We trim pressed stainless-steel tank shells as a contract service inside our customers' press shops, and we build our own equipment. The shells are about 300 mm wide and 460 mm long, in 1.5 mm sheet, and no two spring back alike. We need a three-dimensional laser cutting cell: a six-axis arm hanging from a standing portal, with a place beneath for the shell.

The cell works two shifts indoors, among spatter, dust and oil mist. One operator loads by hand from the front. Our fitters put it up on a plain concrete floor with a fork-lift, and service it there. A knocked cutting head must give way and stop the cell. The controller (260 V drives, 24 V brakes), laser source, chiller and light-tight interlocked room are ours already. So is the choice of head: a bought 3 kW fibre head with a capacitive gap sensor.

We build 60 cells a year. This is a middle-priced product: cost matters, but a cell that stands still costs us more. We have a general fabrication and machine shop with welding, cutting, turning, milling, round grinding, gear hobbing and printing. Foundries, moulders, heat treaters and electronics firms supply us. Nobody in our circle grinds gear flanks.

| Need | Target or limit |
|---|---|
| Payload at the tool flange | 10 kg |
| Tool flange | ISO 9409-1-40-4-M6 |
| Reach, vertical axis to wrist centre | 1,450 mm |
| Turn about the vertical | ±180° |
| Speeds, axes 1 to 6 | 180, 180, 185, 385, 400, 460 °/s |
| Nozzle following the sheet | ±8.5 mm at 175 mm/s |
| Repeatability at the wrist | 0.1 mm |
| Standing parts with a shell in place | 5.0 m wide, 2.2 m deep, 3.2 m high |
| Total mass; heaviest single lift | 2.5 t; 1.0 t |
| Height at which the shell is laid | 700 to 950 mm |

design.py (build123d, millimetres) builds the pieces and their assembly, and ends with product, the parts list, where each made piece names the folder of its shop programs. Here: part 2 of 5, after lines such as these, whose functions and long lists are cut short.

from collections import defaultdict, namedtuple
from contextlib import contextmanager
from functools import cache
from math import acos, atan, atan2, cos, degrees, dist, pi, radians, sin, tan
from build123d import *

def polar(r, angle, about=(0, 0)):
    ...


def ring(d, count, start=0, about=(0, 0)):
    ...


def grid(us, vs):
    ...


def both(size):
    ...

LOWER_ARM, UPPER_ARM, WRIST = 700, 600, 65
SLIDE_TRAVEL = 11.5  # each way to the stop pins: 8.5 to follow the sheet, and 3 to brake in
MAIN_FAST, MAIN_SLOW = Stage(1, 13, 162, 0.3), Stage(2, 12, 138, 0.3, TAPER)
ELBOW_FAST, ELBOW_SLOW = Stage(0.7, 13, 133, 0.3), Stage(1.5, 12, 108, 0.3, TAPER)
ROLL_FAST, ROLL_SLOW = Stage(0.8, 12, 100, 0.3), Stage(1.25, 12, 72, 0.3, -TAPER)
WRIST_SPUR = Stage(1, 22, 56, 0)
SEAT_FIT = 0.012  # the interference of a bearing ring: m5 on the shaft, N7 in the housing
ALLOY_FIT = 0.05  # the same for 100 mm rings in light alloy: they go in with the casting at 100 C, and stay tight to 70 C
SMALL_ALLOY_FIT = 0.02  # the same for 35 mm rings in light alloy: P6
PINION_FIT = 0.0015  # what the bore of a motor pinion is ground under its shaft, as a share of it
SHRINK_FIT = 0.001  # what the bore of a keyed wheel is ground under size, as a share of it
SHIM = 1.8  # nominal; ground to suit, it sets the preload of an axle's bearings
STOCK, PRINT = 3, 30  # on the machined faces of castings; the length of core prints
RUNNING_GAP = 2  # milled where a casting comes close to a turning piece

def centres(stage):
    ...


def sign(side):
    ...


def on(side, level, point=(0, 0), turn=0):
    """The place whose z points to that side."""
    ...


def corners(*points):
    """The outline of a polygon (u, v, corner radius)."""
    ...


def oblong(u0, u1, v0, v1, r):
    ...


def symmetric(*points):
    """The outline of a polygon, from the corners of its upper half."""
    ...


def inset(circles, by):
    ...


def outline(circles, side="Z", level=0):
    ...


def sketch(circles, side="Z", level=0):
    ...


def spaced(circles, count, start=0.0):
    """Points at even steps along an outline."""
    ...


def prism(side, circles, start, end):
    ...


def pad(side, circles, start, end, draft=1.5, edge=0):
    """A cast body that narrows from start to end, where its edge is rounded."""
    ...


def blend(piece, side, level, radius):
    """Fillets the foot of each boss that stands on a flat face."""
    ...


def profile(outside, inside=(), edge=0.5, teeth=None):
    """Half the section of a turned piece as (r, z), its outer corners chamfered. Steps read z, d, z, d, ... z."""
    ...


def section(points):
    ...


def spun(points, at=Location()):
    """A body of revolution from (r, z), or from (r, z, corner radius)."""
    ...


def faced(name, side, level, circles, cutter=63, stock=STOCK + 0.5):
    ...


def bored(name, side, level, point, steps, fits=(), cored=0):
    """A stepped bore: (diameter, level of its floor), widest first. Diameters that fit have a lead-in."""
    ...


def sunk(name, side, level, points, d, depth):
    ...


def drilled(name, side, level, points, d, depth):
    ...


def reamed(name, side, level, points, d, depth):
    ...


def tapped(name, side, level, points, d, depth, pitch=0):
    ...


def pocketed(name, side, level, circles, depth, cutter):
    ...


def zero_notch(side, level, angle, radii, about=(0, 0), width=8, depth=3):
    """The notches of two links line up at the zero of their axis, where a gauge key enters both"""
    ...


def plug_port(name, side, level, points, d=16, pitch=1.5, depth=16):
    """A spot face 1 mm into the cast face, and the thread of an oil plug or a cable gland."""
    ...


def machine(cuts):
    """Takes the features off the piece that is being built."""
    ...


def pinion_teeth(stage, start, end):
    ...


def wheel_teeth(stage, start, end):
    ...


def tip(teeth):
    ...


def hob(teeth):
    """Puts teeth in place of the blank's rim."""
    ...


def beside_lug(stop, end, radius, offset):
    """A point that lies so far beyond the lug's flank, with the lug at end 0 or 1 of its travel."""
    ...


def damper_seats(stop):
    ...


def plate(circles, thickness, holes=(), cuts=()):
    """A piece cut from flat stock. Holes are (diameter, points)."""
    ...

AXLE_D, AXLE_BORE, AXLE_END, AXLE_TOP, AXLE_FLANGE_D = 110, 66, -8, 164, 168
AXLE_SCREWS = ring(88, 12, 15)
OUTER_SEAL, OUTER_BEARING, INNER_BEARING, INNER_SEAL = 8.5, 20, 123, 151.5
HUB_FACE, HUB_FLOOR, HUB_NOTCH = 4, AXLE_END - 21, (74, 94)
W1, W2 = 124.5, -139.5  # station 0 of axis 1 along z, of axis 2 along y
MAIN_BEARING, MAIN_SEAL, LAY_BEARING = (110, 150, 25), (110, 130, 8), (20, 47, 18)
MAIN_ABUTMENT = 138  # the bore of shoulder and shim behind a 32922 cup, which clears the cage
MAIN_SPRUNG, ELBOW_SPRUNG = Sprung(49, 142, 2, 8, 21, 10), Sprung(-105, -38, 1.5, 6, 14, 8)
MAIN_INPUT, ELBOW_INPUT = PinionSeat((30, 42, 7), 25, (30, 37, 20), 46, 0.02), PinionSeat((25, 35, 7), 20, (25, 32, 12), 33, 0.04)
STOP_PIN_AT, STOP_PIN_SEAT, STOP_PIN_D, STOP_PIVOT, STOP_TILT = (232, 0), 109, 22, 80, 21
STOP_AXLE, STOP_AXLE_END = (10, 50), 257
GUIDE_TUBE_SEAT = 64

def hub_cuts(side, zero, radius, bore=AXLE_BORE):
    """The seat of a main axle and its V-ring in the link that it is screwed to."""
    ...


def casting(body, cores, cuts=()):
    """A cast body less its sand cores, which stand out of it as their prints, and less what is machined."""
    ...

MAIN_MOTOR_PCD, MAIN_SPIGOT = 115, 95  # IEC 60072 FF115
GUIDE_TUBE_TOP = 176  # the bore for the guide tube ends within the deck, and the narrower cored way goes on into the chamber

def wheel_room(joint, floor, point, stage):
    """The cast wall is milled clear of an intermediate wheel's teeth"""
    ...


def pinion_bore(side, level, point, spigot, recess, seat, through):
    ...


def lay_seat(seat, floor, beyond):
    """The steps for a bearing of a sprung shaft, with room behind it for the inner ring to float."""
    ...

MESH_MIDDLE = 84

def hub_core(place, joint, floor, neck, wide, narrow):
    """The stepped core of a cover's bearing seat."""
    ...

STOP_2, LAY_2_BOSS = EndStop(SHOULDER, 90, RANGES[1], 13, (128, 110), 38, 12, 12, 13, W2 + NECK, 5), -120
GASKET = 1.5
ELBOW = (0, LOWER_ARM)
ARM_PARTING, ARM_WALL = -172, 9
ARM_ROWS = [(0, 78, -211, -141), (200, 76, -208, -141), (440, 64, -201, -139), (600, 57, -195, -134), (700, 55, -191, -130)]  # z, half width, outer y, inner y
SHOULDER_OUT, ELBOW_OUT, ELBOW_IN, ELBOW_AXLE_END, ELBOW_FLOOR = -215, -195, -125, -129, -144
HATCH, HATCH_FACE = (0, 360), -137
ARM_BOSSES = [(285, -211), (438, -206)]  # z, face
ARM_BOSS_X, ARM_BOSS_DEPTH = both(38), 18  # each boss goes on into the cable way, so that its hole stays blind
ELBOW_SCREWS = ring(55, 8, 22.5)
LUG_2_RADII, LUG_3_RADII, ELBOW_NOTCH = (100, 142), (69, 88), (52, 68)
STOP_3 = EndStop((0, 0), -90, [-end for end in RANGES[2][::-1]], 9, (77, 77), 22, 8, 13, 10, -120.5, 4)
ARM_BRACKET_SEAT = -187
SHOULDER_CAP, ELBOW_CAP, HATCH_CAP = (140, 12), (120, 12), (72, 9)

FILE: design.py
LOWER_ARM_CUTS = (
    hub_cuts("Y", W2, 85)
    + faced("elbow hub", "+Y", ELBOW_IN, [(*ELBOW, 68)], stock=17) + zero_notch("+Y", ELBOW_IN, 90, ELBOW_NOTCH, ELBOW)
    + bored("elbow axle seat", "+Y", ELBOW_IN, ELBOW, [(70.05, ELBOW_AXLE_END), (40, ELBOW_FLOOR - 4)], [70.05], 30)
    + drilled("elbow screws", "+Y", ELBOW_AXLE_END, [(x, z + LOWER_ARM) for x, z in ELBOW_SCREWS], 9, 20)
    + faced("hatch", "+Y", HATCH_FACE, [(*HATCH, 46)])
    + bored("hatch cap seat", "+Y", HATCH_FACE, HATCH, [(HATCH_CAP[0], HATCH_FACE - HATCH_CAP[1])], [HATCH_CAP[0]], 62)
    + sunk("bracket seat", "+Y", ARM_BRACKET_SEAT + 4, [HATCH], 50, 4) + tapped("bracket screws", "+Y", ARM_BRACKET_SEAT, ring(24, 2, 90, HATCH), 6, 8)
    + faced("shoulder rim", "-Y", SHOULDER_OUT, [(0, 0, 84)]) + faced("elbow rim", "-Y", ELBOW_OUT, [(*ELBOW, 69)])
    + bored("shoulder cap seat", "-Y", SHOULDER_OUT, (0, 0), [(SHOULDER_CAP[0], SHOULDER_OUT + SHOULDER_CAP[1])], [SHOULDER_CAP[0]], 126)
    + bored("washer seat", "-Y", W2 + HUB_FLOOR - 4, (0, 0), [(112, W2 + HUB_FLOOR)], cored=AXLE_BORE)
    + bored("elbow cap seat", "-Y", ELBOW_OUT, ELBOW, [(ELBOW_CAP[0], ELBOW_OUT + ELBOW_CAP[1])], [ELBOW_CAP[0]], 106)
    + bored("screw seat", "-Y", ELBOW_FLOOR - 4, ELBOW, [(76, ELBOW_FLOOR)], cored=40)
    + [cut for z, y in ARM_BOSSES for cut in sunk("accessory bosses", "-Y", y - 4, grid(ARM_BOSS_X, (z,)), 34, 4) + tapped("accessory holes", "-Y", y, grid(ARM_BOSS_X, (z,)), 8, 8)])


def arm_beam(wall=0):
    sections = []
    for z, half, outer, inner in ARM_ROWS:
        x, y0, y1, r = half - wall, outer + wall, inner - wall, 16 - wall
        sections.append(outline(corners((x - 2, y0, r), (x, ARM_PARTING, 0), (x - 2, y1, r), (2 - x, y1, r), (-x, ARM_PARTING, 0), (2 - x, y0, r)), "Z", z))
    return Solid.make_loft(sections)


@cache
def lower_arm_body():
    with BuildPart() as body:
        add(arm_beam())
        for point, r, outer, inner in (((0, 0), 83, SHOULDER_OUT, W2 + HUB_FACE), (ELBOW, 68, ELBOW_OUT, ELBOW_IN)):
            add(spun([(0, outer - STOCK, 0), (r - 1.5, outer - STOCK, 6), (r, ARM_PARTING, 0), (r - 1.5, inner + STOCK, 4), (0, inner + STOCK, 0)], on("+Y", 0, point, 90)))
        add([pad("Y", [(x, z, 15)], y + 12, y - STOCK, 5) for z, y in ARM_BOSSES for x in ARM_BOSS_X])
        add(pad("Y", [(*HATCH, 44)], -146, HATCH_FACE + STOCK, 5))
        # lugs that meet the dampers
        add(pad("Y", [(0, r, STOP_2.half + 0.5) for r in LUG_2_RADII], -150, LAY_2_BOSS - 1.5, 2, 2))
        add(pad("Y", [(0, LOWER_ARM - r, STOP_3.half + 0.5) for r in LUG_3_RADII], -142, -111.5, 2, 2))
    return body.part


@cache
def lower_arm_cores():
    """The cable way, with its prints through both hubs and the hatch."""
    with BuildPart() as core:
        add(arm_beam(ARM_WALL))
        add([prism("Y", [(*point, r)], -100, floor - STOCK) for point, r, floor in (((0, 0), 72, W2 + HUB_FLOOR), (ELBOW, 56, ELBOW_FLOOR))], mode=Mode.SUBTRACT)
        add(pad("Y", [(*p, 11) for p in ring(26, 2, 90, HATCH)], -200, ARM_BRACKET_SEAT + STOCK, 3), mode=Mode.SUBTRACT)
        add([pad("Y", [(x, z, 10)], y, y + ARM_BOSS_DEPTH, 5, 2) for z, y in ARM_BOSSES for x in ARM_BOSS_X], mode=Mode.SUBTRACT)
        for point, wide, narrow, floor in (((0, 0), 65, 29, W2 + HUB_FLOOR), (ELBOW, 55, 16, ELBOW_FLOOR)):
            add(spun([(0, -250), (wide - 2, -250), (wide, floor - STOCK), (narrow + 1, floor - STOCK), (narrow - 1, -95), (0, -95)], on("+Y", 0, point, 90)))
        add(pad("Y", [(*HATCH, 33)], -160, -100, 2))
    return core.solids()


def make_lower_arm():
    return casting(lower_arm_body(), lower_arm_cores(), LOWER_ARM_CUTS)


# ---------------------------------------------------------------- upper arm housing: origin where axes 3 and 4 cross

# The elbow axle runs in two taper roller bearings 32914, the tube in two angular contact bearings 71914 of the same diameters
ELBOW_BEARING, TUBE_BEARING, ELBOW_SEAL, ELBOW_LAY_BEARING = (70, 100, 20), (70, 100, 16), (70, 85, 7), (15, 35, 11)
ELBOW_CUP, ELBOW_ABUTMENT = 16, 90  # the width of a 32914 cup, and the bore of shoulder and shim behind it
ELBOW_JOURNAL, ELBOW_SEAT, ELBOW_LAY_SEAT = ELBOW_BEARING[0] + SEAT_FIT, ELBOW_BEARING[1] - ALLOY_FIT, ELBOW_LAY_BEARING[1] - SMALL_ALLOY_FIT
LAY_3 = (-centres(ELBOW_SLOW), 0)
MOTOR_3 = polar(centres(ELBOW_FAST), -67, LAY_3)
ELBOW_MOTOR_PCD, ELBOW_SPIGOT = 75, 60  # IEC 60072 FF75
CASE_3 = [(0, 0, 97), (*LAY_3, 61), (*MOTOR_3, 42)]
JOINT_3, FLOOR_3, COVER_3_FACE, NECK_3, MOTOR_3_SEAT = -94, -56, -103, -123.5, -14
ELBOW_SHOULDER, ELBOW_SEAL_BACK = -93, -26  # the axle's shoulder for the cone in the cover, and the back of the seal in the housing
ELBOW_SHIM_SEAT, ELBOW_CUP_SEAT = ELBOW_SHOULDER - ELBOW_BEARING[2] - SHIM, FLOOR_3 + ELBOW_BEARING[2]
SCREWS_3, DOWELS_3 = spaced(inset(CASE_3, 6), 12, 0.25), spaced(inset(CASE_3, 6), 2, 0.125)
NOSE, NOSE_R, ROLL_SHOULDER = 232, 73, 156
NOSE_SCREWS = ring(133, 6, 30)
PLATE_REAR, PLATE_FRONT, PLATE_FOOT = 88, 100, -35  # the motor plate
PLATE_SCREWS, PLATE_SCREW_SEAT = grid(((PLATE_REAR + PLATE_FRONT) / 2,), (52, -62, -98)), -58
PLATE_DOWELS = grid(((PLATE_REAR + PLATE_FRONT) / 2,), (36, -44))
HOUSING_SCREWS = [(140, 78), (30, 91), (-50, 88), (-116, 77), (-143, -8), (-66, -132), (140, -127), (211, -92)]
HOUSING_BRACKET, HOUSING_BRACKET_SEAT = (46, 52), -4
HOUSING_RADII = (12, 400, 260, 30, 90, 44, 28, 22, 8, 12)
HOUSING_ROWS = {  # y: corners of the outline there; the housing lies below y = 0 and its cover above
    -63: [(221, 44), (100, 71), (-10, 80), (-110, 66), (-140, 0), (-106, -78), (-62, -120), (148, -114), (170, -86), (221, -82)],
    -54: [(225, 59), (100, 86), (-10, 94), (-120, 79), (-151, 0), (-117, -85), (-68, -133), (155, -127), (176, -97), (225, -94)],
    -32: [(226.5, 67), (100, 94), (-10, 102), (-126, 86), (-155, 0), (-123, -89), (-71, -141), (159, -135), (179, -104), (226.5, -101)],
    0: [(227.5, 70), (100, 97), (-10, 104), (-128, 88), (-157, 0), (-125, -90), (-72, -143), (160, -137), (180, -106), (227.5, -103)],
    48: [(227.5, 69), (100, 92), (-10, 97), (-114, 80), (-145, 0), (-121, -89), (-70, -137), (158, -134), (179, -104), (227.5, -101)],
    92: [(227, 66), (100, 82), (-10, 84), (-97, 67), (-125, 0), (-115, -86), (-66, -118), (155, -120), (177, -98), (227, -95)],
    120: [(226.5, 62), (100, 71), (-10, 69), (-80, 53), (-107, 0), (-102, -74), (-58, -98), (151, -102), (174, -90), (226.5, -88)],
    134: [(225, 57), (100, 62), (-10, 58), (-66, 43), (-92, 0), (-86, -60), (-50, -82), (148, -88), (172, -82), (225, -81)]}
HOUSING_FLOOR = -48
ELBOW_WHEEL_ROOM = wheel_room(JOINT_3, FLOOR_3 - 2, LAY_3, ELBOW_FAST)

HOUSING_CUTS = (
    faced("joint of gear case 3", "-Y", JOINT_3, inset(CASE_3, -3))
    + bored("elbow bearing", "-Y", FLOOR_3 - 2, (0, 0),
            [(108, FLOOR_3 + 0.5), (ELBOW_SEAT, ELBOW_CUP_SEAT), (ELBOW_ABUTMENT, ELBOW_CUP_SEAT + RUNNING_GAP), (ELBOW_SEAL[1], ELBOW_SEAL_BACK + 4)], [ELBOW_SEAT, ELBOW_SEAL[1]], 76)
    + ELBOW_WHEEL_ROOM
    + bored("intermediate bearing", "-Y", FLOOR_3 - 2, LAY_3,
            [(ELBOW_WHEEL_ROOM[0].d, FLOOR_3 + 0.5), (ELBOW_LAY_SEAT, FLOOR_3 + ELBOW_LAY_BEARING[2]), (28, ELBOW_SPRUNG.end + ELBOW_SPRUNG.float)], [ELBOW_LAY_SEAT])
    + tapped("cover screws", "-Y", JOINT_3, SCREWS_3, 5, 14) + reamed("dowels", "-Y", JOINT_3, DOWELS_3, 5, 8)
    + sunk("motor plate screw seats", "-Y", -76, PLATE_SCREWS, 12, 76 + PLATE_SCREW_SEAT) + drilled("motor plate screws", "-Y", PLATE_SCREW_SEAT, PLATE_SCREWS, 6.6, 28)
    + faced("motor pad", "+Y", MOTOR_3_SEAT, oblong(MOTOR_3[0] - 38, MOTOR_3[0] + 38, MOTOR_3[1] - 38, MOTOR_3[1] + 38, 11), 20)
    + pinion_bore("+Y", MOTOR_3_SEAT, MOTOR_3, ELBOW_SPIGOT, 4, ELBOW_INPUT, FLOOR_3 - 1)
    + tapped("motor screws", "+Y", MOTOR_3_SEAT, ring(ELBOW_MOTOR_PCD, 4, 45, MOTOR_3), 5, 11)
    + faced("motor plate seat", "+Y", PLATE_FOOT, oblong(PLATE_REAR - 5, PLATE_FRONT + 5, -120, 72, 10.5), 20) + reamed("motor plate dowels", "+Y", PLATE_FOOT, PLATE_DOWELS, 5, 8)
    + faced("bracket seat", "+Y", HOUSING_BRACKET_SEAT, [(*p, 13) for p in ring(26, 2, 45, HOUSING_BRACKET)], 20)
    + tapped("bracket screws", "+Y", HOUSING_BRACKET_SEAT, ring(24, 2, 45, HOUSING_BRACKET), 6, 9)
    + tapped("housing cover screws", "+Y", 0, HOUSING_SCREWS, 6, 14)
    + faced("nose", "+X", NOSE, [(0, 0, NOSE_R + 3)], stock=6)
    + bored("tube bearings", "+X", NOSE, (0, 0), [(ELBOW_SEAT, ROLL_SHOULDER), (94, ROLL_SHOULDER - 8)], [ELBOW_SEAT], 86)
    + tapped("front ring screws", "+X", NOSE, NOSE_SCREWS, 5, 15))


def housing_outline(y, wall=0):
    return inset(corners(*[(*p, r) for p, r in zip(HOUSING_ROWS[y], HOUSING_RADII)]), wall)


def barrel():
    return spun([(0, 149, 0), (57, 153, 2), (57, NOSE - 11, 3), (NOSE_R, NOSE - 10, 0), (NOSE_R, NOSE + 1.2, 0), (0, NOSE + 6, 0)], on("+X", 0))


@cache
def housing_body():
    with BuildPart() as housing:
        add(Solid.make_loft([outline(housing_outline(y), "Y", y) for y in HOUSING_ROWS if y <= 0]))
        add(pad("Y", inset(CASE_3, -1.5), 0, JOINT_3 - STOCK, 1))
        add(spun([(0, 60), (79, 62), (70, NOSE - 5), (0, NOSE - 5)], on("+X", 0)) & prism("Y", oblong(0, 300, -90, 90, 0), -100, -45))
        add(barrel())
        add(pad("Y", [(x, -45, 5) for x in (112, 208)], -54, -68, 3, 3))  # rib along the barrel
        add(pad("Y", inset(CASE_3, 12), JOINT_3 - STOCK, FLOOR_3 - 0.5, 1.5, 2), mode=Mode.SUBTRACT)
    return housing.part


@cache
def housing_cores():
    """The room for the wrist drives"""
    with BuildPart() as core:
        add(Solid.make_loft([outline(housing_outline(row, wall), "Y", y) for row, y, wall in ((-54, HOUSING_FLOOR, 7), (-32, -30, 7), (0, 0, 7))], ruled=True))
        add(pad("Y", oblong(-100, 130, -80, 55, 20), -1, PRINT, 3))
        add(spun([(0, 106, 0), (68, 108, 6), (66, 156, 0), (0, 156, 0)], on("+X", 0)) & prism("Y", oblong(0, 300, -90, 90, 0), -100, -40))
        bosses = [*(pad("Y", [(*p, 9.5)], -29, 1, 1) for p in HOUSING_SCREWS), pad("Y", [(0, 0, 57)], -52, -32, 2), pad("Y", [(0, 0, 48)], -33, ELBOW_SEAL_BACK, 2),
                  pad("Y", [(*LAY_3, 25)], -52, -29, 2, 3),
                  pad("Y", oblong(MOTOR_3[0] - 36, MOTOR_3[0] + 36, MOTOR_3[1] - 36, MOTOR_3[1] + 36, 9), -52, MOTOR_3_SEAT + STOCK),
                  pad("Y", oblong(PLATE_REAR - 2, PLATE_FRONT + 2, -112, 66, 6), -52, PLATE_FOOT + STOCK),
                  pad("Y", [(*p, 11) for p in ring(26, 2, 45, HOUSING_BRACKET)], -52, HOUSING_BRACKET_SEAT + STOCK - 1), barrel()]
        for boss in bosses:
            add(boss, mode=Mode.SUBTRACT)
        add([prism("X", [(0, 0, 43)], 110, NOSE + PRINT), pad("Y", [(0, 0, 39)], ELBOW_SEAL_BACK + 4, FLOOR_3 - 20, 2), pad("Y", [(*MOTOR_3, 12)], -5, FLOOR_3 - 12, 1)])
    return core.solids()


def make_upper_arm_housing():
    return casting(housing_body(), housing_cores(), HOUSING_CUTS)


COVER_WALL, COVER_SEAT = 3.5, 9.5
WELL_MOUTHS = (78, 86, 98, 130, 185, 250, 272, 272)  # the way that each screw's well opens
NOSE_GAP, NOSE_TAPE = 3, 4.5  # the cover squeezes a foam tape on the nose's rim by a third


def make_housing_cover():
    rows = [y for y in HOUSING_ROWS if y >= 0]
    step = oblong(-150, 30, -170, -92, 12)
    wells = [[(*p, 6.5), (*polar(20, way_out, p), 6.5)] for p, way_out in zip(HOUSING_SCREWS, WELL_MOUTHS)]
    with BuildPart() as cover:
        add(Solid.make_loft([outline(housing_outline(y), "Y", max(y, GASKET)) for y in rows]))
        add(prism("Y", step, 66, 140), mode=Mode.SUBTRACT)
        with BuildPart(mode=Mode.SUBTRACT):
            add(Solid.make_loft([outline(housing_outline(y, COVER_WALL + 0.5), "Y", min(y, rows[-1] - COVER_WALL)) for y in rows]))
            add(prism("Y", inset(step, -COVER_WALL), 66 - COVER_WALL, 140), mode=Mode.SUBTRACT)
            add([prism("Y", inset(well, -COVER_WALL), -1, 140) for well in wells], mode=Mode.SUBTRACT)
        add([prism("Y", well, COVER_SEAT, 140) for well in wells], mode=Mode.SUBTRACT)
        add([prism("Y", [(*p, 3.4)], -1, 20) for p in HOUSING_SCREWS], mode=Mode.SUBTRACT)
        add(prism("X", [(0, 0, NOSE_R + NOSE_GAP)], NOSE - 10 - NOSE_GAP, NOSE + 5), mode=Mode.SUBTRACT)
    return cover.part


OIL_PLUGS_3, LAY_3_BOSS = grid((-116,), both(24)), -110
COVER_3_CUTS = (
    faced("joint", "+Y", JOINT_3, inset(CASE_3, -4))
    + bored("elbow bearing", "+Y", JOINT_3, (0, 0), [(ELBOW_SEAT, ELBOW_SHIM_SEAT), (ELBOW_SEAL[1], NECK_3 + 1.5)], [ELBOW_SEAT, ELBOW_SEAL[1]], 63)
    + bored("intermediate bearing", "+Y", JOINT_3, LAY_3, lay_seat(ELBOW_LAY_SEAT, ELBOW_SPRUNG.start, -ELBOW_SPRUNG.float), [ELBOW_LAY_SEAT])
    + drilled("screws", "+Y", JOINT_3, SCREWS_3, 5.5, 11) + reamed("dowels", "+Y", JOINT_3, DOWELS_3, 5, 11)
    + faced("neck", "-Y", NECK_3, [(0, 0, 62)]) + bored("seal shoulder", "-Y", NECK_3, (0, 0), [(73, NECK_3 + 2.5)], cored=62)
    + sunk("screw seats", "-Y", COVER_3_FACE - 1, SCREWS_3, 10, 3)
    + plug_port("oil plug", "-Y", LAY_3_BOSS, OIL_PLUGS_3, 10, 1, 18) + damper_seats(STOP_3) + zero_notch("-Y", NECK_3, 90, ELBOW_NOTCH))


@cache
def gear_cover_3_body():
    with BuildPart() as cover:
        add(pad("Y", inset(CASE_3, -1), JOINT_3 + STOCK, COVER_3_FACE, 2, 1.5))
        add(pad("Y", [(0, 0, 60)], JOINT_3 - 4, NECK_3 - STOCK, 2, 3))
        blend(cover, "Y", COVER_3_FACE, 2.5)
        flanks = [(*beside_lug(STOP_3, end, 85, STOP_3.thick - 1.5), 3) for end in (0, 1)]
        abutment = corners((50, -5, 3), flanks[0], (93, -11, 3), (93, 11, 3), flanks[1], (50, 5, 3))
        add(pad("Y", abutment, JOINT_3 - 4, STOP_3.seat - 1, 2))
        add(pad("Y", [(*LAY_3, 47), (-40, 0, 40)], JOINT_3 - 4, LAY_3_BOSS, 5, 4))
    return cover.part


def gear_cover_3_cores():
    return hub_core(on("+Y", 0), JOINT_3, ELBOW_SHOULDER - ELBOW_BEARING[2], NECK_3, 47, 33)


def make_gear_cover_3():
    return casting(gear_cover_3_body(), gear_cover_3_cores(), COVER_3_CUTS)


# ---------------------------------------------------------------- arm tube (z along axis 4, from axis 3) and wrist fork (origin at the wrist centre)

FORK_JOINT, FORK_THROAT, FORK_GAP, EAR_FACE, EAR_R, WRIST_R = -85, -60, 26.5, 55, 44, 64
TUBE_REAR, TUBE_FRONT, BELL_FLOOR = 152, UPPER_ARM + FORK_JOINT, 488
SHAFT_BEARING = (20, 42, 12)
SHAFT_SEAT = SHAFT_BEARING[1] - SEAT_FIT
FORK_SCREWS = [polar(56.5, a) for a in (72, 108, 252, 288)]
FORK_DOWELS = ring(116, 2, 25)
ROLL_WHEEL_SCREWS = ring(56, 6)
TUBE_SHOULDER, TUBE_COLLAR, TUBE_NOTCH = NOSE - 5, 246, (57.5, 74)
TUBE_REAR_END = ((TUBE_REAR, ELBOW_JOURNAL, TUBE_SHOULDER, 80, TUBE_COLLAR), (TUBE_REAR, SHAFT_SEAT, TUBE_REAR + 12, 37, TUBE_REAR + 20))
TUBE_FRONT_END = (BELL_FLOOR - 22, 37, BELL_FLOOR - 12, SHAFT_SEAT, BELL_FLOOR, 104, TUBE_FRONT)
ARM_TUBE_CUTS = (tapped("wheel screws", "-Z", TUBE_REAR, ROLL_WHEEL_SCREWS, 5, 10) + tapped("fork screws", "+Z", TUBE_FRONT, FORK_SCREWS, 5, 9.5)
                 + reamed("dowels", "+Z", TUBE_FRONT, FORK_DOWELS, 5, 8) + zero_notch("-Z", TUBE_COLLAR, 0, TUBE_NOTCH))


@cache
def arm_tube_body():
    with BuildPart() as body:
        add(spun([(0, TUBE_REAR - 3.8, 0), (38, TUBE_REAR - 2, 0), (38, TUBE_SHOULDER - 8, 3), (43, TUBE_SHOULDER - 3, 0), (43, 242, 3), (60, 243.5, 0), (49.5, 462, 50),
                  (WRIST_R, 502, 20), (WRIST_R, TUBE_FRONT + 2, 0), (0, TUBE_FRONT + 6, 0)]))
        # equipment pad
        add(Solid.make_loft([outline(oblong(-30, 30, 258, 368, 8), "X", 45), outline(oblong(-7, 7, 266, 358, 5), "X", 61.5)], ruled=True).rotate(Axis.Z, -42))
    return body.part


@cache
def arm_tube_core():
    return spun([(0, 118, 0), (15, 120, 0), (15, 165, 0), (26, 176, 4), (28, 251, 8), (51, 258, 6), (42.5, 462, 8), (15, 471, 0), (15, BELL_FLOOR + 3, 0),
                 (48, BELL_FLOOR + 4, 3), (48, 560, 0), (0, 564, 0)])


def arm_tube_turning():
    outside, inside = TUBE_REAR_END
    return profile(outside + (140, TUBE_FRONT), inside + (20,) + TUBE_FRONT_END)


def make_arm_tube():
    with BuildPart() as tube:
        add(arm_tube_body())
        add(arm_tube_core(), mode=Mode.SUBTRACT)
        revolve(section(arm_tube_turning()), Axis.Z, mode=Mode.INTERSECT)
        machine(ARM_TUBE_CUTS)
    return tube.part


HYPOID_OFFSET = 10
SIDE_Y = (centres(WRIST_SPUR) ** 2 - HYPOID_OFFSET ** 2) ** 0.5
SIDE_SHAFTS = [(SIDE_Y, -HYPOID_OFFSET), (-SIDE_Y, HYPOID_OFFSET)]
EAR_BEARING, EAR_SHOULDER, EAR_SCREWS = (25, 37, 7), 29, ring(79, 6, 30)
EAR_JOURNAL, EAR_SEAT, SMALL_SEAT = EAR_BEARING[0] + SEAT_FIT, EAR_BEARING[1] - SEAT_FIT, 22 - SEAT_FIT
DAMPERS_5 = grid((0,), both(37))
THROAT_FLAT, THROAT_BEVEL = 48, 30  # beyond the dampers the throat falls back, so that they stop the tilt before the tool meets it
# Each hypoid pinion runs in a needle bearing at its head; a matched pair of angular contact bearings behind a retainer takes its thrust.
# The shims in front of the pair set the pinion's depth, those behind it let the retainer nip the pair, and the shim under the ring sets the backlash.
THRUST_BEARING, WRIST_SHIM, THRUST_REAR, PINION_NEEDLE = (10, 26, 8), 1, -81, (-48, -38)
THRUST_FRONT, THRUST_SEAT = THRUST_REAR + WRIST_SHIM + 2 * THRUST_BEARING[2], THRUST_BEARING[1] - SEAT_FIT
RETAINER, RETAINER_T, RETAINER_SCREWS = [(0, v, 13.5) for v in both(9)], 3, grid((0,), both(17.5))

def side_shaft_cuts(y, z):
    steps = [(THRUST_SEAT, THRUST_FRONT + WRIST_SHIM), (18.5, PINION_NEEDLE[0]), (15.97, PINION_NEEDLE[1])]  # R7, for a drawn cup in light alloy
    return (pocketed("retainer", "-X", FORK_JOINT, [(y + u, z + v, r + 0.5) for u, v, r in RETAINER], THRUST_REAR - FORK_JOINT, 20)
            + bored("side shaft", "-X", THRUST_REAR, (y, z), steps, [THRUST_SEAT, steps[2][0]]) + drilled("pinion room", "-X", PINION_NEEDLE[1], [(y, z)], 14, 16)
            + tapped("retainer screws", "-X", THRUST_REAR, [(y + u, z + v) for u, v in RETAINER_SCREWS], 3, 9))


FORK_CUTS = (
    faced("joint", "-X", FORK_JOINT, [(0, 0, WRIST_R + 3)], stock=6.5)
    + [cut for p in SIDE_SHAFTS for cut in side_shaft_cuts(*p)]
    + sunk("room for the hub", "-X", FORK_JOINT, [(0, 0)], 28, 13) + drilled("screws", "-X", FORK_JOINT, FORK_SCREWS, 5.5, 27) + reamed("dowels", "-X", FORK_JOINT, FORK_DOWELS, 5, 9)
    + [cut for side in ("+Y", "-Y") for s in [sign(side)] for cut in
       faced("ear", side, s * EAR_FACE, [(0, 0, EAR_R + 2)], 40, 5)
       + bored("trunnion bearing", side, s * EAR_FACE, (0, 0), [(70, s * 37), (EAR_SEAT, s * EAR_SHOULDER), (32, s * 25)], [70, EAR_SEAT])
       + tapped("cover screws", side, s * EAR_FACE, EAR_SCREWS, 4, 8.5)]
    + sunk("screw seats", "+X", FORK_THROAT + 1, FORK_SCREWS, 9.5, 9) + drilled("dampers", "-X", FORK_JOINT, DAMPERS_5, 6, 27)
    + zero_notch("+X", EAR_R + 2.5, 0, (FORK_GAP - 0.5, 34), width=4, depth=3.5))


@cache
def wrist_fork_body():
    ear = [(0, 0, EAR_R + 1), (-48, 0, 30)]
    with BuildPart() as body:
        add(spun([(0, FORK_JOINT - 5, 0), (WRIST_R, FORK_JOINT - 5, 0), (WRIST_R, -66, 60), (50, -12, 0), (0, -10, 0)], on("+X", 0, turn=90)))
        add(prism("Z", corners((FORK_JOINT - 4, 0, 0), (FORK_JOINT - 2, -70, 0), (0, -70, 0), (0, 70, 0), (FORK_JOINT - 2, 70, 0)), -70, 70), mode=Mode.INTERSECT)
        for s in (-1, 1):
            add(pad("Y", ear, 0, s * 50, 1, 8))
            add(pad("Y", [(0, 0, EAR_R + 1.2)], 0, s * (EAR_FACE + STOCK), 1))
    return body.part


def wrist_fork_cores():
    half = 85
    slot = symmetric((75, half, 6), (FORK_THROAT - (half - THROAT_FLAT) * tan(radians(THROAT_BEVEL)), half, 6), (FORK_THROAT, THROAT_FLAT, 6))
    return [pad("Y", slot, 0, FORK_GAP, 1, 2) + pad("Y", slot, 0, -FORK_GAP, 1, 2)]


def make_wrist_fork():
    return casting(wrist_fork_body(), wrist_fork_cores(), FORK_CUTS)


# ---------------------------------------------------------------- turned pieces, each as (outside steps, inside steps)

Keyway = namedtuple("Keyway", "width reach")
Key = namedtuple("Key", "width length floor middle")


def turned(steps, teeth=None, cuts=(), keyway=None):
    with BuildPart() as piece:
        revolve(section(profile(*steps, teeth=teeth)), Axis.Z)
        machine(cuts)
        if keyway:
            add(prism("Z", oblong(0, keyway.reach, -keyway.width / 2, keyway.width / 2, 0), steps[0][0], steps[0][-1]), mode=Mode.SUBTRACT)
        if teeth:
            hob(teeth)
    return piece.part


def key_seat(key, d):
    """DIN 6885 A"""
    ends = [(0, key.middle + end, key.width / 2) for end in both((key.length - key.width) / 2)]
    return pocketed("key seat", "+X", d / 2, ends, d / 2 - key.floor, key.width - 1)


def flat(d, middle, length, depth=1):
    return faced("flat", "+X", d / 2 - depth, oblong(-d / 2 - 3, d / 2 + 3, middle - length / 2, middle + length / 2, 3.1), 6, depth + 0.3)


def spring_bore(sprung):
    return sunk("spring bore", "+Z", sprung.end, [(0, 0)], sprung.bore, sprung.spring + sprung.pin - sprung.float)


def thrust_pin(sprung):
    return (0, sprung.bore - 0.1, sprung.pin), (), 0.5


WHEEL_SCREWS, WHEEL_DOWEL, WHEEL_WEB, AXLE_FLANGE = ring(150, 12, 15), [(75, 0)], (MESH_MIDDLE - 6, MESH_MIDDLE + 6), 65
AXLE = ((AXLE_END, AXLE_D + SEAT_FIT, 45, 122, AXLE_FLANGE, AXLE_FLANGE_D, WHEEL_WEB[0], 123.98, WHEEL_WEB[1], 122, INNER_BEARING, AXLE_D + SEAT_FIT, AXLE_TOP), (AXLE_END, AXLE_BORE, AXLE_TOP), 1)
AXLE_CUTS = tapped("hub screws", "-Z", AXLE_END, AXLE_SCREWS, 10, 20) + tapped("wheel screws", "-Z", AXLE_FLANGE, WHEEL_SCREWS, 8, 16) + reamed("dowel", "-Z", AXLE_FLANGE, WHEEL_DOWEL, 10, 15)
OUTPUT_TEETH = wheel_teeth(MAIN_SLOW, MESH_MIDDLE - 14, MESH_MIDDLE + 14)
OUTPUT_WHEEL = ((70, tip(OUTPUT_TEETH), 98), (70, 244, WHEEL_WEB[0], 124, WHEEL_WEB[1], 244, 98))
OUTPUT_WHEEL_CUTS = drilled("screws", "+Z", WHEEL_WEB[1], WHEEL_SCREWS, 9, 14) + reamed("dowel", "+Z", WHEEL_WEB[1], WHEEL_DOWEL, 10, 14)
LAY_TEETH, LAY_KEY = pinion_teeth(MAIN_SLOW, MESH_MIDDLE - 17, MESH_MIDDLE + 17), Key(6, 18, 6.5, 112.5)
LAY_SHAFT = ((MAIN_SPRUNG.start, 20 + SEAT_FIT, LAY_TEETH.start, tip(LAY_TEETH), LAY_TEETH.end, 20 + SEAT_FIT, MAIN_SPRUNG.end),)
LAY_SHAFT_CUTS = key_seat(LAY_KEY, 21) + spring_bore(MAIN_SPRUNG)
LAY_WHEEL_TEETH, LAY_KEYWAY = wheel_teeth(MAIN_FAST, 106, 120), Keyway(6, 12.8)
LAY_WHEEL = ((101, 40, 106, tip(LAY_WHEEL_TEETH), 120, 40, 121.5, 26, 124), (101, 20 * (1 - SHRINK_FIT), 124))
LAY_WHEEL_CUTS = drilled("lightening holes", "+Z", 120, ring(96, 6), 25, 16)


def make_axle():
    return turned(AXLE, cuts=AXLE_CUTS)


def make_output_wheel():
    return turned(OUTPUT_WHEEL, OUTPUT_TEETH, OUTPUT_WHEEL_CUTS)


def make_intermediate_shaft():
    return turned(LAY_SHAFT, LAY_TEETH, LAY_SHAFT_CUTS)


def make_main_thrust_pin():
    return turned(thrust_pin(MAIN_SPRUNG))


def make_elbow_thrust_pin():
    return turned(thrust_pin(ELBOW_SPRUNG))


def make_intermediate_wheel():
    return turned(LAY_WHEEL, LAY_WHEEL_TEETH, LAY_WHEEL_CUTS, LAY_KEYWAY)


HUB_WASHER_T = 3


def make_hub_washer():
    return plate([(0, 0, 55)], HUB_WASHER_T, [(AXLE_BORE + 2, [(0, 0)]), (11, AXLE_SCREWS)])


def make_elbow_washer():
    return plate([(0, 0, 37)], HUB_WASHER_T, [(40, [(0, 0)]), (9, ELBOW_SCREWS)])


def make_main_shim():
    return plate([(0, 0, MAIN_BEARING[1] / 2 - 0.4)], SHIM, [(MAIN_ABUTMENT, [(0, 0)])])


def make_elbow_shim():
    return plate([(0, 0, ELBOW_BEARING[1] / 2 - 0.4)], SHIM, [(ELBOW_ABUTMENT, [(0, 0)])])


ELBOW_TEETH, ELBOW_AXLE_TOP = wheel_teeth(ELBOW_SLOW, -92, -73), ELBOW_SEAL_BACK + 1
ELBOW_AXLE = ((ELBOW_AXLE_END, ELBOW_JOURNAL, ELBOW_SHOULDER, 78, ELBOW_TEETH.start, tip(ELBOW_TEETH), ELBOW_TEETH.end, 78, FLOOR_3, ELBOW_JOURNAL, ELBOW_AXLE_TOP), (ELBOW_AXLE_END, 40, ELBOW_AXLE_TOP))
ELBOW_AXLE_CUTS = tapped("hub screws", "-Z", ELBOW_AXLE_END, ELBOW_SCREWS, 8, 18) + drilled("lightening holes", "-Z", ELBOW_TEETH.start, ring(116, 8), 25, 21)
ELBOW_LAY_TEETH, ELBOW_KEY = pinion_teeth(ELBOW_SLOW, JOINT_3, -71), Key(5, 12, 4.5, -63.5)
ELBOW_SHAFT = ((ELBOW_SPRUNG.start, 15 + SEAT_FIT, JOINT_3, tip(ELBOW_LAY_TEETH), ELBOW_LAY_TEETH.end, 15 + SEAT_FIT, ELBOW_SPRUNG.end),)
ELBOW_SHAFT_CUTS = key_seat(ELBOW_KEY, 16) + spring_bore(ELBOW_SPRUNG)
ELBOW_WHEEL_TEETH, ELBOW_KEYWAY = wheel_teeth(ELBOW_FAST, -69, -59), Keyway(5, 9.8)
ELBOW_WHEEL = ((-71, 30, -69, tip(ELBOW_WHEEL_TEETH), -59, 19, FLOOR_3), (-71, 15 * (1 - SHRINK_FIT), FLOOR_3))


def make_elbow_axle():
    return turned(ELBOW_AXLE, ELBOW_TEETH, ELBOW_AXLE_CUTS)


def make_elbow_shaft():
    return turned(ELBOW_SHAFT, ELBOW_LAY_TEETH, ELBOW_SHAFT_CUTS)


def make_elbow_wheel():
    return turned(ELBOW_WHEEL, ELBOW_WHEEL_TEETH, keyway=ELBOW_KEYWAY)


# Motors: square, length, spigot, screw circle, screw, shaft and its length, flange, resolver cap and its length
Motor = namedtuple("Motor", "square length spigot circle screw shaft shaft_length flange cap cap_length")
MAIN_MOTOR = Motor(98, 203, MAIN_SPIGOT, MAIN_MOTOR_PCD, 8, 19, 35, 14, 84, 45)
ELBOW_MOTOR = Motor(70, 125, ELBOW_SPIGOT, ELBOW_MOTOR_PCD, 5, 14, 28, 8, 56, 26)
WRIST_MOTOR = Motor(60, 116, 50, 70, 4, 11, 22, 7, 50, 22)
SLIDE_MOTOR = Motor(40, 92, 30, 46, 3, 8, 18, 5, 36, 20)
# Pinions are measured from the motor's flange: hub, its start and end, the fillet to the neck, neck, teeth, set screw and its place
# Each is shrunk on its motor's shaft, which holds over ten times the peak torque; the set screw on the flat is a second lock.
Pinion = namedtuple("Pinion", "motor hub start end fillet neck teeth screw screw_at")
MAIN_PINION = Pinion(MAIN_MOTOR, MAIN_INPUT.needle[0], 6, 47, 5, 11, pinion_teeth(MAIN_FAST, 65.5, 83.5), 6, 13)
ELBOW_PINION = Pinion(ELBOW_MOTOR, ELBOW_INPUT.needle[0], 4.5, 34, 4, 7.7, pinion_teeth(ELBOW_FAST, 45, 56), 5, 10)
ROLL_PINION = Pinion(WRIST_MOTOR, 20, 5, 26, 3, 8, pinion_teeth(ROLL_FAST, 35, 45), 4, 14)


def pinion_steps(p):
    outside = (p.start, p.hub, p.end, p.neck + 2 * p.fillet, p.end + p.fillet, p.neck, p.teeth.start, tip(p.teeth), p.teeth.end)
    return outside, (p.start, round(p.motor.shaft * (1 - PINION_FIT), 3), p.motor.shaft_length + 1, 0, p.teeth.end)


def pinion_cuts(p):
    return tapped("set screw", "+X", p.hub / 2, [(0, p.screw_at)], p.screw, (p.hub - p.motor.shaft) / 2 + 3)


def motor_pinion(p):
    outside, inside = pinion_steps(p)
    with BuildPart() as pinion:
        revolve(section(profile(outside[:3] + outside[5:], inside, teeth=p.teeth)), Axis.Z)
        fillet(pinion.edges().filter_by(GeomType.CIRCLE).filter_by_position(Axis.Z, p.end - 0.1, p.end + 0.1).sort_by(SortBy.RADIUS)[0], p.fillet)
        machine(pinion_cuts(p))
        hob(p.teeth)
    return pinion.part


def make_main_pinion():
    return motor_pinion(MAIN_PINION)


def make_elbow_pinion():
    return motor_pinion(ELBOW_PINION)


def make_roll_pinion():
    return motor_pinion(ROLL_PINION)


# Axis 4 and the wrist drives, measured along the upper arm
LAY_4 = polar(centres(ROLL_SLOW), -72)
MOTOR_4 = polar(centres(ROLL_FAST), -90, LAY_4)
BELT_CENTRES, BELT_ANGLES, BELT_WIDTH, BELT_PLANES, PULLEY_TEETH = (97.1, 103.2), (12, -26), 9, (75.5, 63.5), (20, 60)
WRIST_MOTORS = [polar(*line) for line in zip(BELT_CENTRES, BELT_ANGLES)]
BELT_TAKE_UP, SLOT_FLOOR, MOTOR_4_SCREW_SEAT = 2, PLATE_REAR + 4, PLATE_FRONT - 2.5


def belt_slots(name, level, circle, width, depth, cutter):
    """Motors 5 and 6 slide along their belts to tension them."""
    places = [(p, angle) for at, angle in zip(WRIST_MOTORS, BELT_ANGLES) for p in (ring(circle, 4, 45, at) if circle else [at])]
    return [cut for p, angle in places for cut in pocketed(name, "-Z", level, [(*polar(by, angle, p), width / 2) for by in both(BELT_TAKE_UP)], depth, cutter)]


ROLL_TEETH = wheel_teeth(ROLL_SLOW, 134, 149)
TUBE_WHEEL = ((134, tip(ROLL_TEETH), 149, 78, ROLL_SHOULDER), (134, 37, TUBE_REAR, 70.04, ROLL_SHOULDER))
TUBE_WHEEL_CUTS = drilled("screws", "-Z", 134, ROLL_WHEEL_SCREWS, 5.5, 19) + sunk("screw heads", "-Z", 134, ROLL_WHEEL_SCREWS, 10, 6)
ROLL_LAY_TEETH, ROLL_KEY = pinion_teeth(ROLL_SLOW, 133, 150), Key(4, 8, 3.5, 127.5)
ROLL_SHAFT, ROLL_SHAFT_CUTS = ((89, 12.01, ROLL_LAY_TEETH.start, tip(ROLL_LAY_TEETH), ROLL_LAY_TEETH.end),), key_seat(ROLL_KEY, 13)
ROLL_WHEEL_TEETH, ROLL_KEYWAY = wheel_teeth(ROLL_FAST, 124, 132), Keyway(4, 7.8)
ROLL_WHEEL = ((122, 17.6, 124, tip(ROLL_WHEEL_TEETH), 132, 20, 133), (122, 12 * (1 - SHRINK_FIT), 133), 0.3)
# The roll shaft's deep groove bearings, a 6001 and a 6201, slide 1 mm each way in their sleeve, and a wave spring behind the front one pushes the pinion into mesh.
# The rear bore is the looser one by what the sleeve closes when it is pressed into the motor plate.
ROLL_REAR_BEARING, ROLL_FRONT_BEARING, ROLL_SPRING = (12, 28, 8), (12, 32, 10), (107, 112)
ROLL_SLEEVE = ((89, 34.04, PLATE_FRONT, 38, 122), (89, ROLL_REAR_BEARING[1] + 0.03, 98, 24, ROLL_SPRING[0], ROLL_FRONT_BEARING[1] + 0.01, 122))
# The tube's bearings stand back to back. The inner spacer is ground so that the tube wheel nips the inner rings, the outer one to give 400 N of preload,
# and the shim so that the front ring's spigot nips the outer rings.
SPACER_ENDS = (ROLL_SHOULDER + TUBE_BEARING[2], TUBE_SHOULDER - TUBE_BEARING[2])
TUBE_SPACER, TUBE_OUTER_SPACER = ([(SPACER_ENDS[0], d, SPACER_ENDS[1]) for d in sizes] for sizes in ((78, 70.2), (99.7, 92)))
FRONT_RING = ((TUBE_SHOULDER + SHIM, ELBOW_SEAT - 0.03, NOSE, 2 * NOSE_R, NOSE + 12), (TUBE_SHOULDER + SHIM, 95, NOSE + 10, 82, NOSE + 12))
FRONT_RING_CUTS = drilled("screws", "+Z", NOSE + 12, NOSE_SCREWS, 5.5, 14) + sunk("screw heads", "+Z", NOSE + 12, NOSE_SCREWS, 10, 4) + zero_notch("+Z", NOSE + 12, 0, TUBE_NOTCH)
ROLL_CASE_WALL, ROLL_CASE_FOOT, ROLL_CASE_SCREWS = 2, 3, [(-22, -86), (47, -92)]
MOTOR_PLATE_OUTLINE = corners((PLATE_FOOT, -108, 3), (-16, -126, 6), (53, -126, 8), (53, -79, 9), (128, -79, 6), (129, 54, 6), (PLATE_FOOT, 64, 3))
MOTOR_4_SCREWS = ring(WRIST_MOTOR.circle, 4, 45, MOTOR_4)
MOTOR_PLATE_CUTS = (
    sunk("drive shafts", "+Z", PLATE_FRONT, [(0, 0)], 24, 12.5)
    + bored("sleeve", "+Z", PLATE_FRONT, LAY_4, [(34, PLATE_REAR - 0.5)], [34]) + bored("motor spigot", "+Z", PLATE_FRONT, MOTOR_4, [(50, PLATE_REAR - 0.5)], [50])
    + drilled("motor screws", "+Z", PLATE_FRONT, MOTOR_4_SCREWS, 4.5, 12.1) + sunk("screw heads", "+Z", PLATE_FRONT, MOTOR_4_SCREWS, 8, PLATE_FRONT - MOTOR_4_SCREW_SEAT)
    + belt_slots("spigot slot", PLATE_REAR, 0, WRIST_MOTOR.spigot + 0.2, 12.5, 16) + belt_slots("head slot", PLATE_REAR, WRIST_MOTOR.circle, 10, SLOT_FLOOR - PLATE_REAR, 8)
    + belt_slots("screw slot", SLOT_FLOOR, WRIST_MOTOR.circle, 4.5, 8.5, 4) + tapped("gear case screws", "+Z", PLATE_FRONT, ROLL_CASE_SCREWS, 4, 14)
    + tapped("foot screws", "-X", PLATE_FOOT, [(z, x) for x, z in PLATE_SCREWS], 6, 15) + reamed("dowels", "-X", PLATE_FOOT, [(z, x) for x, z in PLATE_DOWELS], 5, 9))


def make_tube_wheel():
    return turned(TUBE_WHEEL, ROLL_TEETH, TUBE_WHEEL_CUTS)


def make_roll_shaft():
    return turned(ROLL_SHAFT, ROLL_LAY_TEETH, ROLL_SHAFT_CUTS)


def make_roll_wheel():
    return turned(ROLL_WHEEL, ROLL_WHEEL_TEETH, keyway=ROLL_KEYWAY)


def make_roll_sleeve():
    return turned(ROLL_SLEEVE)


def make_tube_spacer():
    return turned(TUBE_SPACER)


def make_tube_outer_spacer():
    return turned(TUBE_OUTER_SPACER)


def make_roll_gear_case():
    """It keeps the grease on the gears of axis 4, and off the belts and plugs. The motor plate closes it behind, the housing's barrel in front."""
    wall, mouth = ROLL_CASE_WALL, ROLL_LAY_TEETH.end + 1.5
    rooms = [((*LAY_4, 42), PLATE_FRONT, 134), ((*MOTOR_4, 12.5), PLATE_FRONT, 134.5), ((0, 0, 13.5), PLATE_FRONT, 133), ((0, 0, 48), 132.5, mouth), ((*LAY_4, 11), 133, mouth)]
    with BuildPart() as case:
        add([prism("Z", inset([circle], -wall), max(start - wall, PLATE_FRONT), end + wall) for circle, start, end in rooms])
        add(prism("Z", [(*MOTOR_4, 28)], PLATE_FRONT, PLATE_FRONT + ROLL_CASE_FOOT))
        add([prism("Z", [(*p, 5.5), (*LAY_4, 20)], PLATE_FRONT, PLATE_FRONT + ROLL_CASE_FOOT) for p in ROLL_CASE_SCREWS])
        add([prism("Z", [circle], start, end) for circle, start, end in rooms], mode=Mode.SUBTRACT)
        add(prism("Z", [(0, 0, 58)], mouth - 0.2, mouth + wall), mode=Mode.SUBTRACT)
        add([prism("Z", [(*p, 2.25)], PLATE_FRONT, PLATE_FRONT + ROLL_CASE_FOOT) for p in ROLL_CASE_SCREWS], mode=Mode.SUBTRACT)
    return case.part


def make_front_ring():
    return turned(FRONT_RING, cuts=FRONT_RING_CUTS)


def milled(circles, bottom, top, cuts):
    with BuildPart() as block:
        extrude(sketch(circles, "Z", bottom), top - bottom, dir=(0, 0, 1))
        machine(cuts)
    return block.part


def make_motor_plate():
    return milled(MOTOR_PLATE_OUTLINE, PLATE_REAR, PLATE_FRONT, MOTOR_PLATE_CUTS)


OUTER_SHAFT = ((74.5, 19, 85.5, 20, BELL_FLOOR, 19, 504), (74.5, 14 - SEAT_FIT, 84.5, 12, 494, 14 - SEAT_FIT, 504), 0.3)
INNER_SHAFT = ((62.5, 10, 524),)
# The outer shaft's set screws bear over its needle bearings, and are tightened to 0.8 N m only.
OUTER_FLATS, INNER_FLATS = (80, 492), (68, 519)
OUTER_SHAFT_CUTS = [cut for z in OUTER_FLATS for cut in flat(19, z, 7, 0.7)]
INNER_SHAFT_CUTS = [cut for z in INNER_FLATS for cut in flat(10, z, 7, 0.7)]
OUTER_GEAR_TEETH, INNER_GEAR_TEETH, SIDE_GEAR_TEETH = wheel_teeth(WRIST_SPUR, 496, 504), wheel_teeth(WRIST_SPUR, 506, 514), pinion_teeth(WRIST_SPUR, 1, 9)
OUTER_GEAR = ((BELL_FLOOR, 26, 489, 32, 496, tip(OUTER_GEAR_TEETH), 504), (BELL_FLOOR, 19.02, 504), 0.3)
INNER_GEAR = ((505, 22, 506, tip(INNER_GEAR_TEETH), 514, 22, 524), (505, 10.02, 524), 0.3)
SIDE_GEAR = ((0, 13.5, 1, tip(SIDE_GEAR_TEETH), 9, 19, 19, 13.5, 20), (0, 10, 20), 0.3)
SIDE_GEAR_SCREW = 14
OUTER_GEAR_CUTS = tapped("set screw", "+X", 16, [(0, OUTER_FLATS[1])], 4, 8)
INNER_GEAR_CUTS = tapped("set screw", "+X", 11, [(0, INNER_FLATS[1])], 4, 8)
SIDE_GEAR_CUTS = tapped("set screw", "+X", 9.5, [(0, SIDE_GEAR_SCREW)], 4, 7)
SIDE_SPACER = ((0, 13.5, 5), (0, 10.2, 5), 0.3)
# The flange's bearings stand back to back: the outer spacer is ground so that the nose cap nips the outer rings, and the inner one to give the preload.
FLANGE_SPACER = ((0, 23.5, 7), (0, 20.2, 7), 0.3)
FLANGE_OUTER_SPACER = ((0, 31.9, 7), (0, 28.5, 7), 0.3)
SHAFT_SPACER = ((OUTER_SHAFT[0][2], 23, TUBE_REAR), (OUTER_SHAFT[0][2], 20.2, TUBE_REAR), 0.3)


def make_outer_drive_shaft():
    return turned(OUTER_SHAFT, cuts=OUTER_SHAFT_CUTS)


def make_inner_drive_shaft():
    return turned(INNER_SHAFT, cuts=INNER_SHAFT_CUTS)


def make_outer_shaft_gear():
    return turned(OUTER_GEAR, OUTER_GEAR_TEETH, OUTER_GEAR_CUTS)


def make_inner_shaft_gear():
    return turned(INNER_GEAR, INNER_GEAR_TEETH, INNER_GEAR_CUTS)


def make_side_gear():
    return turned(SIDE_GEAR, SIDE_GEAR_TEETH, SIDE_GEAR_CUTS)


def make_side_spacer():
    return turned(SIDE_SPACER)


def make_flange_spacer():
    return turned(FLANGE_SPACER)


def make_flange_outer_spacer():
    return turned(FLANGE_OUTER_SPACER)


def make_shaft_spacer():
    return turned(SHAFT_SPACER)


def make_bearing_retainer():
    return plate(RETAINER, RETAINER_T, [(20, [(0, 0)]), (3.4, RETAINER_SCREWS)])


# Wrist, measured from its centre
RING_SEAT, RING_BACK, RING_SCREWS, TRUNNION_SCREWS = 44, 51, ring(35, 6, 30), ring(15, 3)
TRUNNION_DOWELS, TRUNNION_LOCK, IDLER_NEEDLE, IDLER_FLAT = [polar(8.5, a) for a in both(60)], 21.5, 19.55, 1.2
TILT_HALF, TILT_FRONT, TILT_REAR, NOSE_CAP_SCREWS = 25, 47, -28, ring(41, 4, 45)
RING_FLANGE = RING_SEAT - WRIST_SHIM
RING_TAPS = tapped("ring gear screws", "+Z", RING_FLANGE, RING_SCREWS, 4, 7)
BEVEL_FITS = (0.02, 0.03)  # pinion and wheel are pressed on, flat against flat
BEVEL_WHEEL_HUB = (7, 23, 25)  # front face, diameter, back face
TRUNNION = ((TILT_HALF - 2, EAR_JOURNAL, 36 + WRIST_SHIM, 29, 38, 43, RING_FLANGE, 27.97, 47),)
TRUNNION_CUTS = RING_TAPS + drilled("screws", "+Z", 47, TRUNNION_SCREWS, 5.5, 26) + reamed("dowels", "-Z", TILT_HALF - 2, TRUNNION_DOWELS, 4, 5.5)
HOLLOW_TRUNNION = ((18, EAR_JOURNAL, 36, 28, 37.5), (18, 20.2, IDLER_NEEDLE, 14 - SEAT_FIT, 30, 16, 32.5, 19.01, 37.5), 0.3)  # H7 for the idler bearing's standing ring
HOLLOW_TRUNNION_CUTS = [cut for side in ("+Y", "-Y") for cut in drilled("set screw", side, sign(side) * EAR_JOURNAL / 2, [(0, TRUNNION_LOCK)], 3.1, 2.5)]
IDLER = ((10.8, 8 + BEVEL_FITS[0], 18, 10.006, 37.5, 12.5, 38.5, 43, RING_FLANGE, 27.97, 47), (), 0.3)
IDLER_CUTS = RING_TAPS + tapped("end screw", "-Z", 10.8, [(0, 0)], 3, 9) + flat(8, 13.5, 9, IDLER_FLAT)
EAR_COVER = ((EAR_FACE - 3, 69.9, EAR_FACE, 2 * EAR_R + 1, EAR_FACE + 4, 68, EAR_FACE + 6), (EAR_FACE - 3, 62, EAR_FACE + 1, 0, EAR_FACE + 5, 38, EAR_FACE + 6))
EAR_COVER_CUTS = drilled("screws", "+Z", EAR_FACE + 4, EAR_SCREWS, 4.5, 5)
NOSE_CAP = ((TILT_FRONT, 50, TILT_FRONT + 9), (TILT_FRONT, 30, TILT_FRONT + 6, 23, TILT_FRONT + 9))
FLANGE_NOTCH = (24.5, 27)
NOSE_CAP_CUTS = (drilled("screws", "+Z", TILT_FRONT + 9, NOSE_CAP_SCREWS, 3.4, 10) + sunk("screw heads", "+Z", TILT_FRONT + 9, NOSE_CAP_SCREWS, 6.5, 3.5)
                 + zero_notch("+Z", TILT_FRONT + 9, 270, FLANGE_NOTCH, width=4, depth=4))
# ISO 9409-1-40-4-M6
TOOL_SCREWS, TOOL_DOWEL = ring(40, 4, 45), [(20, 0)]
TOOL_FLANGE = ((7.3, 12 + BEVEL_FITS[1], 26.6, 20 + SEAT_FIT, TILT_FRONT, 22, WRIST - 8, 50, WRIST), (7.3, 0, WRIST - 4, 25, WRIST), 0.3)
TOOL_FLANGE_CUTS = (tapped("tool screws", "+Z", WRIST, TOOL_SCREWS, 6, 10) + reamed("pin hole", "+Z", WRIST, TOOL_DOWEL, 6, 9)
                    + tapped("end screw", "-Z", 7.3, [(0, 0)], 5, 12) + flat(12, 16.3, 20.4) + zero_notch("+Z", WRIST, 180, FLANGE_NOTCH, width=4, depth=8.5))
TILT_OUTLINE = corners((TILT_REAR, -19, 1), (-12, -32, 22), (TILT_FRONT, -25.5, 1), (TILT_FRONT, 25.5, 1), (-12, 32, 22), (TILT_REAR, 19, 1))
TILT_CUTS = (
    bored("trunnion", "+Z", TILT_HALF, (0, 0), [(25.03, TILT_HALF - 2)], [25.03]) + tapped("trunnion screws", "+Z", TILT_HALF - 2, TRUNNION_SCREWS, 5, 11)
    + reamed("trunnion dowels", "+Z", TILT_HALF - 2, TRUNNION_DOWELS, 4, 5) + zero_notch("+Z", TILT_HALF, 0, (TILT_FRONT - 2, TILT_FRONT + 1), width=4, depth=2)
    + bored("hollow trunnion", "-Z", -TILT_HALF, (0, 0), [(25, -18), (23.5, -10)], [25])
    + bored("flange bearings", "+X", TILT_FRONT, (0, 0), [(32 - SEAT_FIT, 26), (29, 20)], [32 - SEAT_FIT]) + tapped("cap screws", "+X", TILT_FRONT, NOSE_CAP_SCREWS, 3, 8)
    + bored("gear room", "-X", TILT_REAR, (0, 0), [(35, TILT_REAR + 7), (33.5, 21)], [35])
    + [cut for side in ("+Y", "-Y") for cut in sunk("set screw", side, sign(side) * 32, [(0, -TRUNNION_LOCK)], 4, 11.5) + tapped("set screw", side, sign(side) * 20.5, [(0, -TRUNNION_LOCK)], 3, 9.5)])


def make_trunnion():
    return turned(TRUNNION, cuts=TRUNNION_CUTS)


def make_trunnion_shim():
    """Ground to suit, it sets the preload of the two bearings of axis 5."""
    return plate([(0, 0, 14.4)], WRIST_SHIM, [(25.2, [(0, 0)])])


def make_bevel_shim():
    """Ground to suit, it sets the backlash of the bevel pair of axis 6"""
    return plate([(0, 0, BEVEL_WHEEL_HUB[1] / 2)], WRIST_SHIM, [(12.2, [(0, 0)])])


def make_ring_shim():
    return plate([(0, 0, 21.5)], WRIST_SHIM, [(28.2, [(0, 0)]), (4.4, RING_SCREWS)])


def make_hollow_trunnion():
    return turned(HOLLOW_TRUNNION, cuts=HOLLOW_TRUNNION_CUTS)


def make_idler_shaft():
    return turned(IDLER, cuts=IDLER_CUTS)


def make_ear_cover():
    return turned(EAR_COVER, cuts=EAR_COVER_CUTS)


def make_nose_cap():
    return turned(NOSE_CAP, cuts=NOSE_CAP_CUTS)


def make_tool_flange():
    return turned(TOOL_FLANGE, cuts=TOOL_FLANGE_CUTS)


def make_tilt_body():
    return milled(TILT_OUTLINE, -TILT_HALF, TILT_HALF, TILT_CUTS)


STOP_PIN = ((STOP_PIVOT - 12, STOP_PIN_D, 166), (), 1)
STOP_PIN_CUTS = drilled("pivot", "+X", STOP_PIN_D / 2, [(0, STOP_PIVOT)], STOP_AXLE[0] + 0.2, STOP_PIN_D + 1)
GUIDE_SLEEVE = ((-7, 35 + SEAT_FIT, 19), (-7, 18, 19), 1)
GUIDE_TUBE_END = HUB_FLOOR - HUB_WASHER_T  # the tube hangs in the base by a collar, which lies within the hub washer
GUIDE_TUBE = ((GUIDE_TUBE_END, AXLE_BORE + 1.5, HUB_FLOOR, GUIDE_TUBE_SEAT + 0.06, AXLE_END, GUIDE_TUBE_SEAT - 1, GUIDE_TUBE_TOP), (GUIDE_TUBE_END, AXLE_BORE - 8, GUIDE_TUBE_TOP), 0.8)


def make_stop_pin():
    return turned(STOP_PIN, cuts=STOP_PIN_CUTS)


def make_guide_sleeve():
    return turned(GUIDE_SLEEVE)


def make_guide_tube():
    return turned(GUIDE_TUBE)


# ---------------------------------------------------------------- height slide: z from the tool flange, x toward the nozzle

MOUNT_SCREWS, SLIDE_SCREWS = ring(44, 4), grid(both(17), both(22))
ADAPTER_TOP, SPACER_Z, SLIDE_Z, SLIDE_FLOOR, SLIDE_TOP, SCREW_Z, SLIDE_END = 26, 62, 84, 96, 156, 134, -105
CARRIAGE_X, CARRIAGE_TOP, BLOCK_HALF, BLOCK_TOP, HEAD_SEAT, BEAM_Z, NOZZLE = 4, 112, 26, 160, 172, 220, 170
RAIL_SCREWS = grid((-29, 11, 51), (0,))  # MGN15 rail
CARRIAGE_HALF, CARRIAGE_SCREWS = 29.4, grid([CARRIAGE_X + x for x in both(12.5)], both(12.5))  # MGN15H block
BLOCK_SCREWS, HEAD_SCREWS = grid((CARRIAGE_X - 20, CARRIAGE_X + 20), both(16)), grid((-42, 4), both(39))
NUT_SCREWS = grid((0,), (SCREW_Z - 13.5, SCREW_Z + 13.5))
SLIDE_STOPS = [(CARRIAGE_X + x, 21) for x in both(BLOCK_HALF + SLIDE_TRAVEL + 4)]
ADAPTER = ((-3, 24.94, 0, 56, ADAPTER_TOP),)
ADAPTER_CUTS = (drilled("tool screws", "+Z", ADAPTER_TOP, TOOL_SCREWS, 6.6, 27) + sunk("screw heads", "+Z", ADAPTER_TOP, TOOL_SCREWS, 11, 8)
                + tapped("mount screws", "+Z", ADAPTER_TOP, MOUNT_SCREWS, 5, 11) + reamed("pin hole", "-Z", 0, TOOL_DOWEL, 6, 6))
TOOL_SPACER = ((SPACER_Z, 70, SLIDE_Z), (SPACER_Z, 36, SLIDE_Z), 1)
TOOL_SPACER_CUTS = drilled("screws", "+Z", SLIDE_Z, SLIDE_SCREWS, 5.5, 23)
SLIDE_OUTLINE, TROUGH, SLIDE_BRACKET = symmetric((65, 35, 15), (-62, 35, 20), (-80, 23, 20), (SLIDE_END, 23, 2)), oblong(-55, 59, -29, 29, 9), (0, 101)
WIPER_WIDTH, WIPER_T = 5.5, 5
SLIDE_CUTS = (
    pocketed("trough", "+Z", SLIDE_TOP, TROUGH, SLIDE_TOP - SLIDE_FLOOR, 16) + tapped("rail screws", "-Z", SLIDE_Z, RAIL_SCREWS, 3, 13.5)
    + drilled("screws", "-Z", SLIDE_Z, SLIDE_SCREWS, 5.5, 13) + reamed("stop pins", "-Z", SLIDE_Z, SLIDE_STOPS, 8, 13)
    + bored("motor and bearings", "-X", SLIDE_END, (0, SCREW_Z), [(30, SLIDE_END + 4), (SMALL_SEAT, -60), (17, -53)], [30, SMALL_SEAT])
    + tapped("motor screws", "-X", SLIDE_END, ring(SLIDE_MOTOR.circle, 4, 45, (0, SCREW_Z)), 3, 9) + tapped("bracket screws", "-X", SLIDE_END, ring(24, 2, 0, SLIDE_BRACKET), 6, 9))
# The motor's spigot clamps the ball screw's bearings through this sleeve.
SLIDE_SLEEVE = ((SLIDE_END + 3, 21.9, -74), (SLIDE_END + 3, 19.6, -74), 0.2)
SLIDE_SLEEVE_CUTS = drilled("way for the coupling's key", "+X", 11, [(0, -97)], 6, 3)
BLOCK_OUTLINE = oblong(CARRIAGE_X - BLOCK_HALF, CARRIAGE_X + BLOCK_HALF, -23, 23, 1)
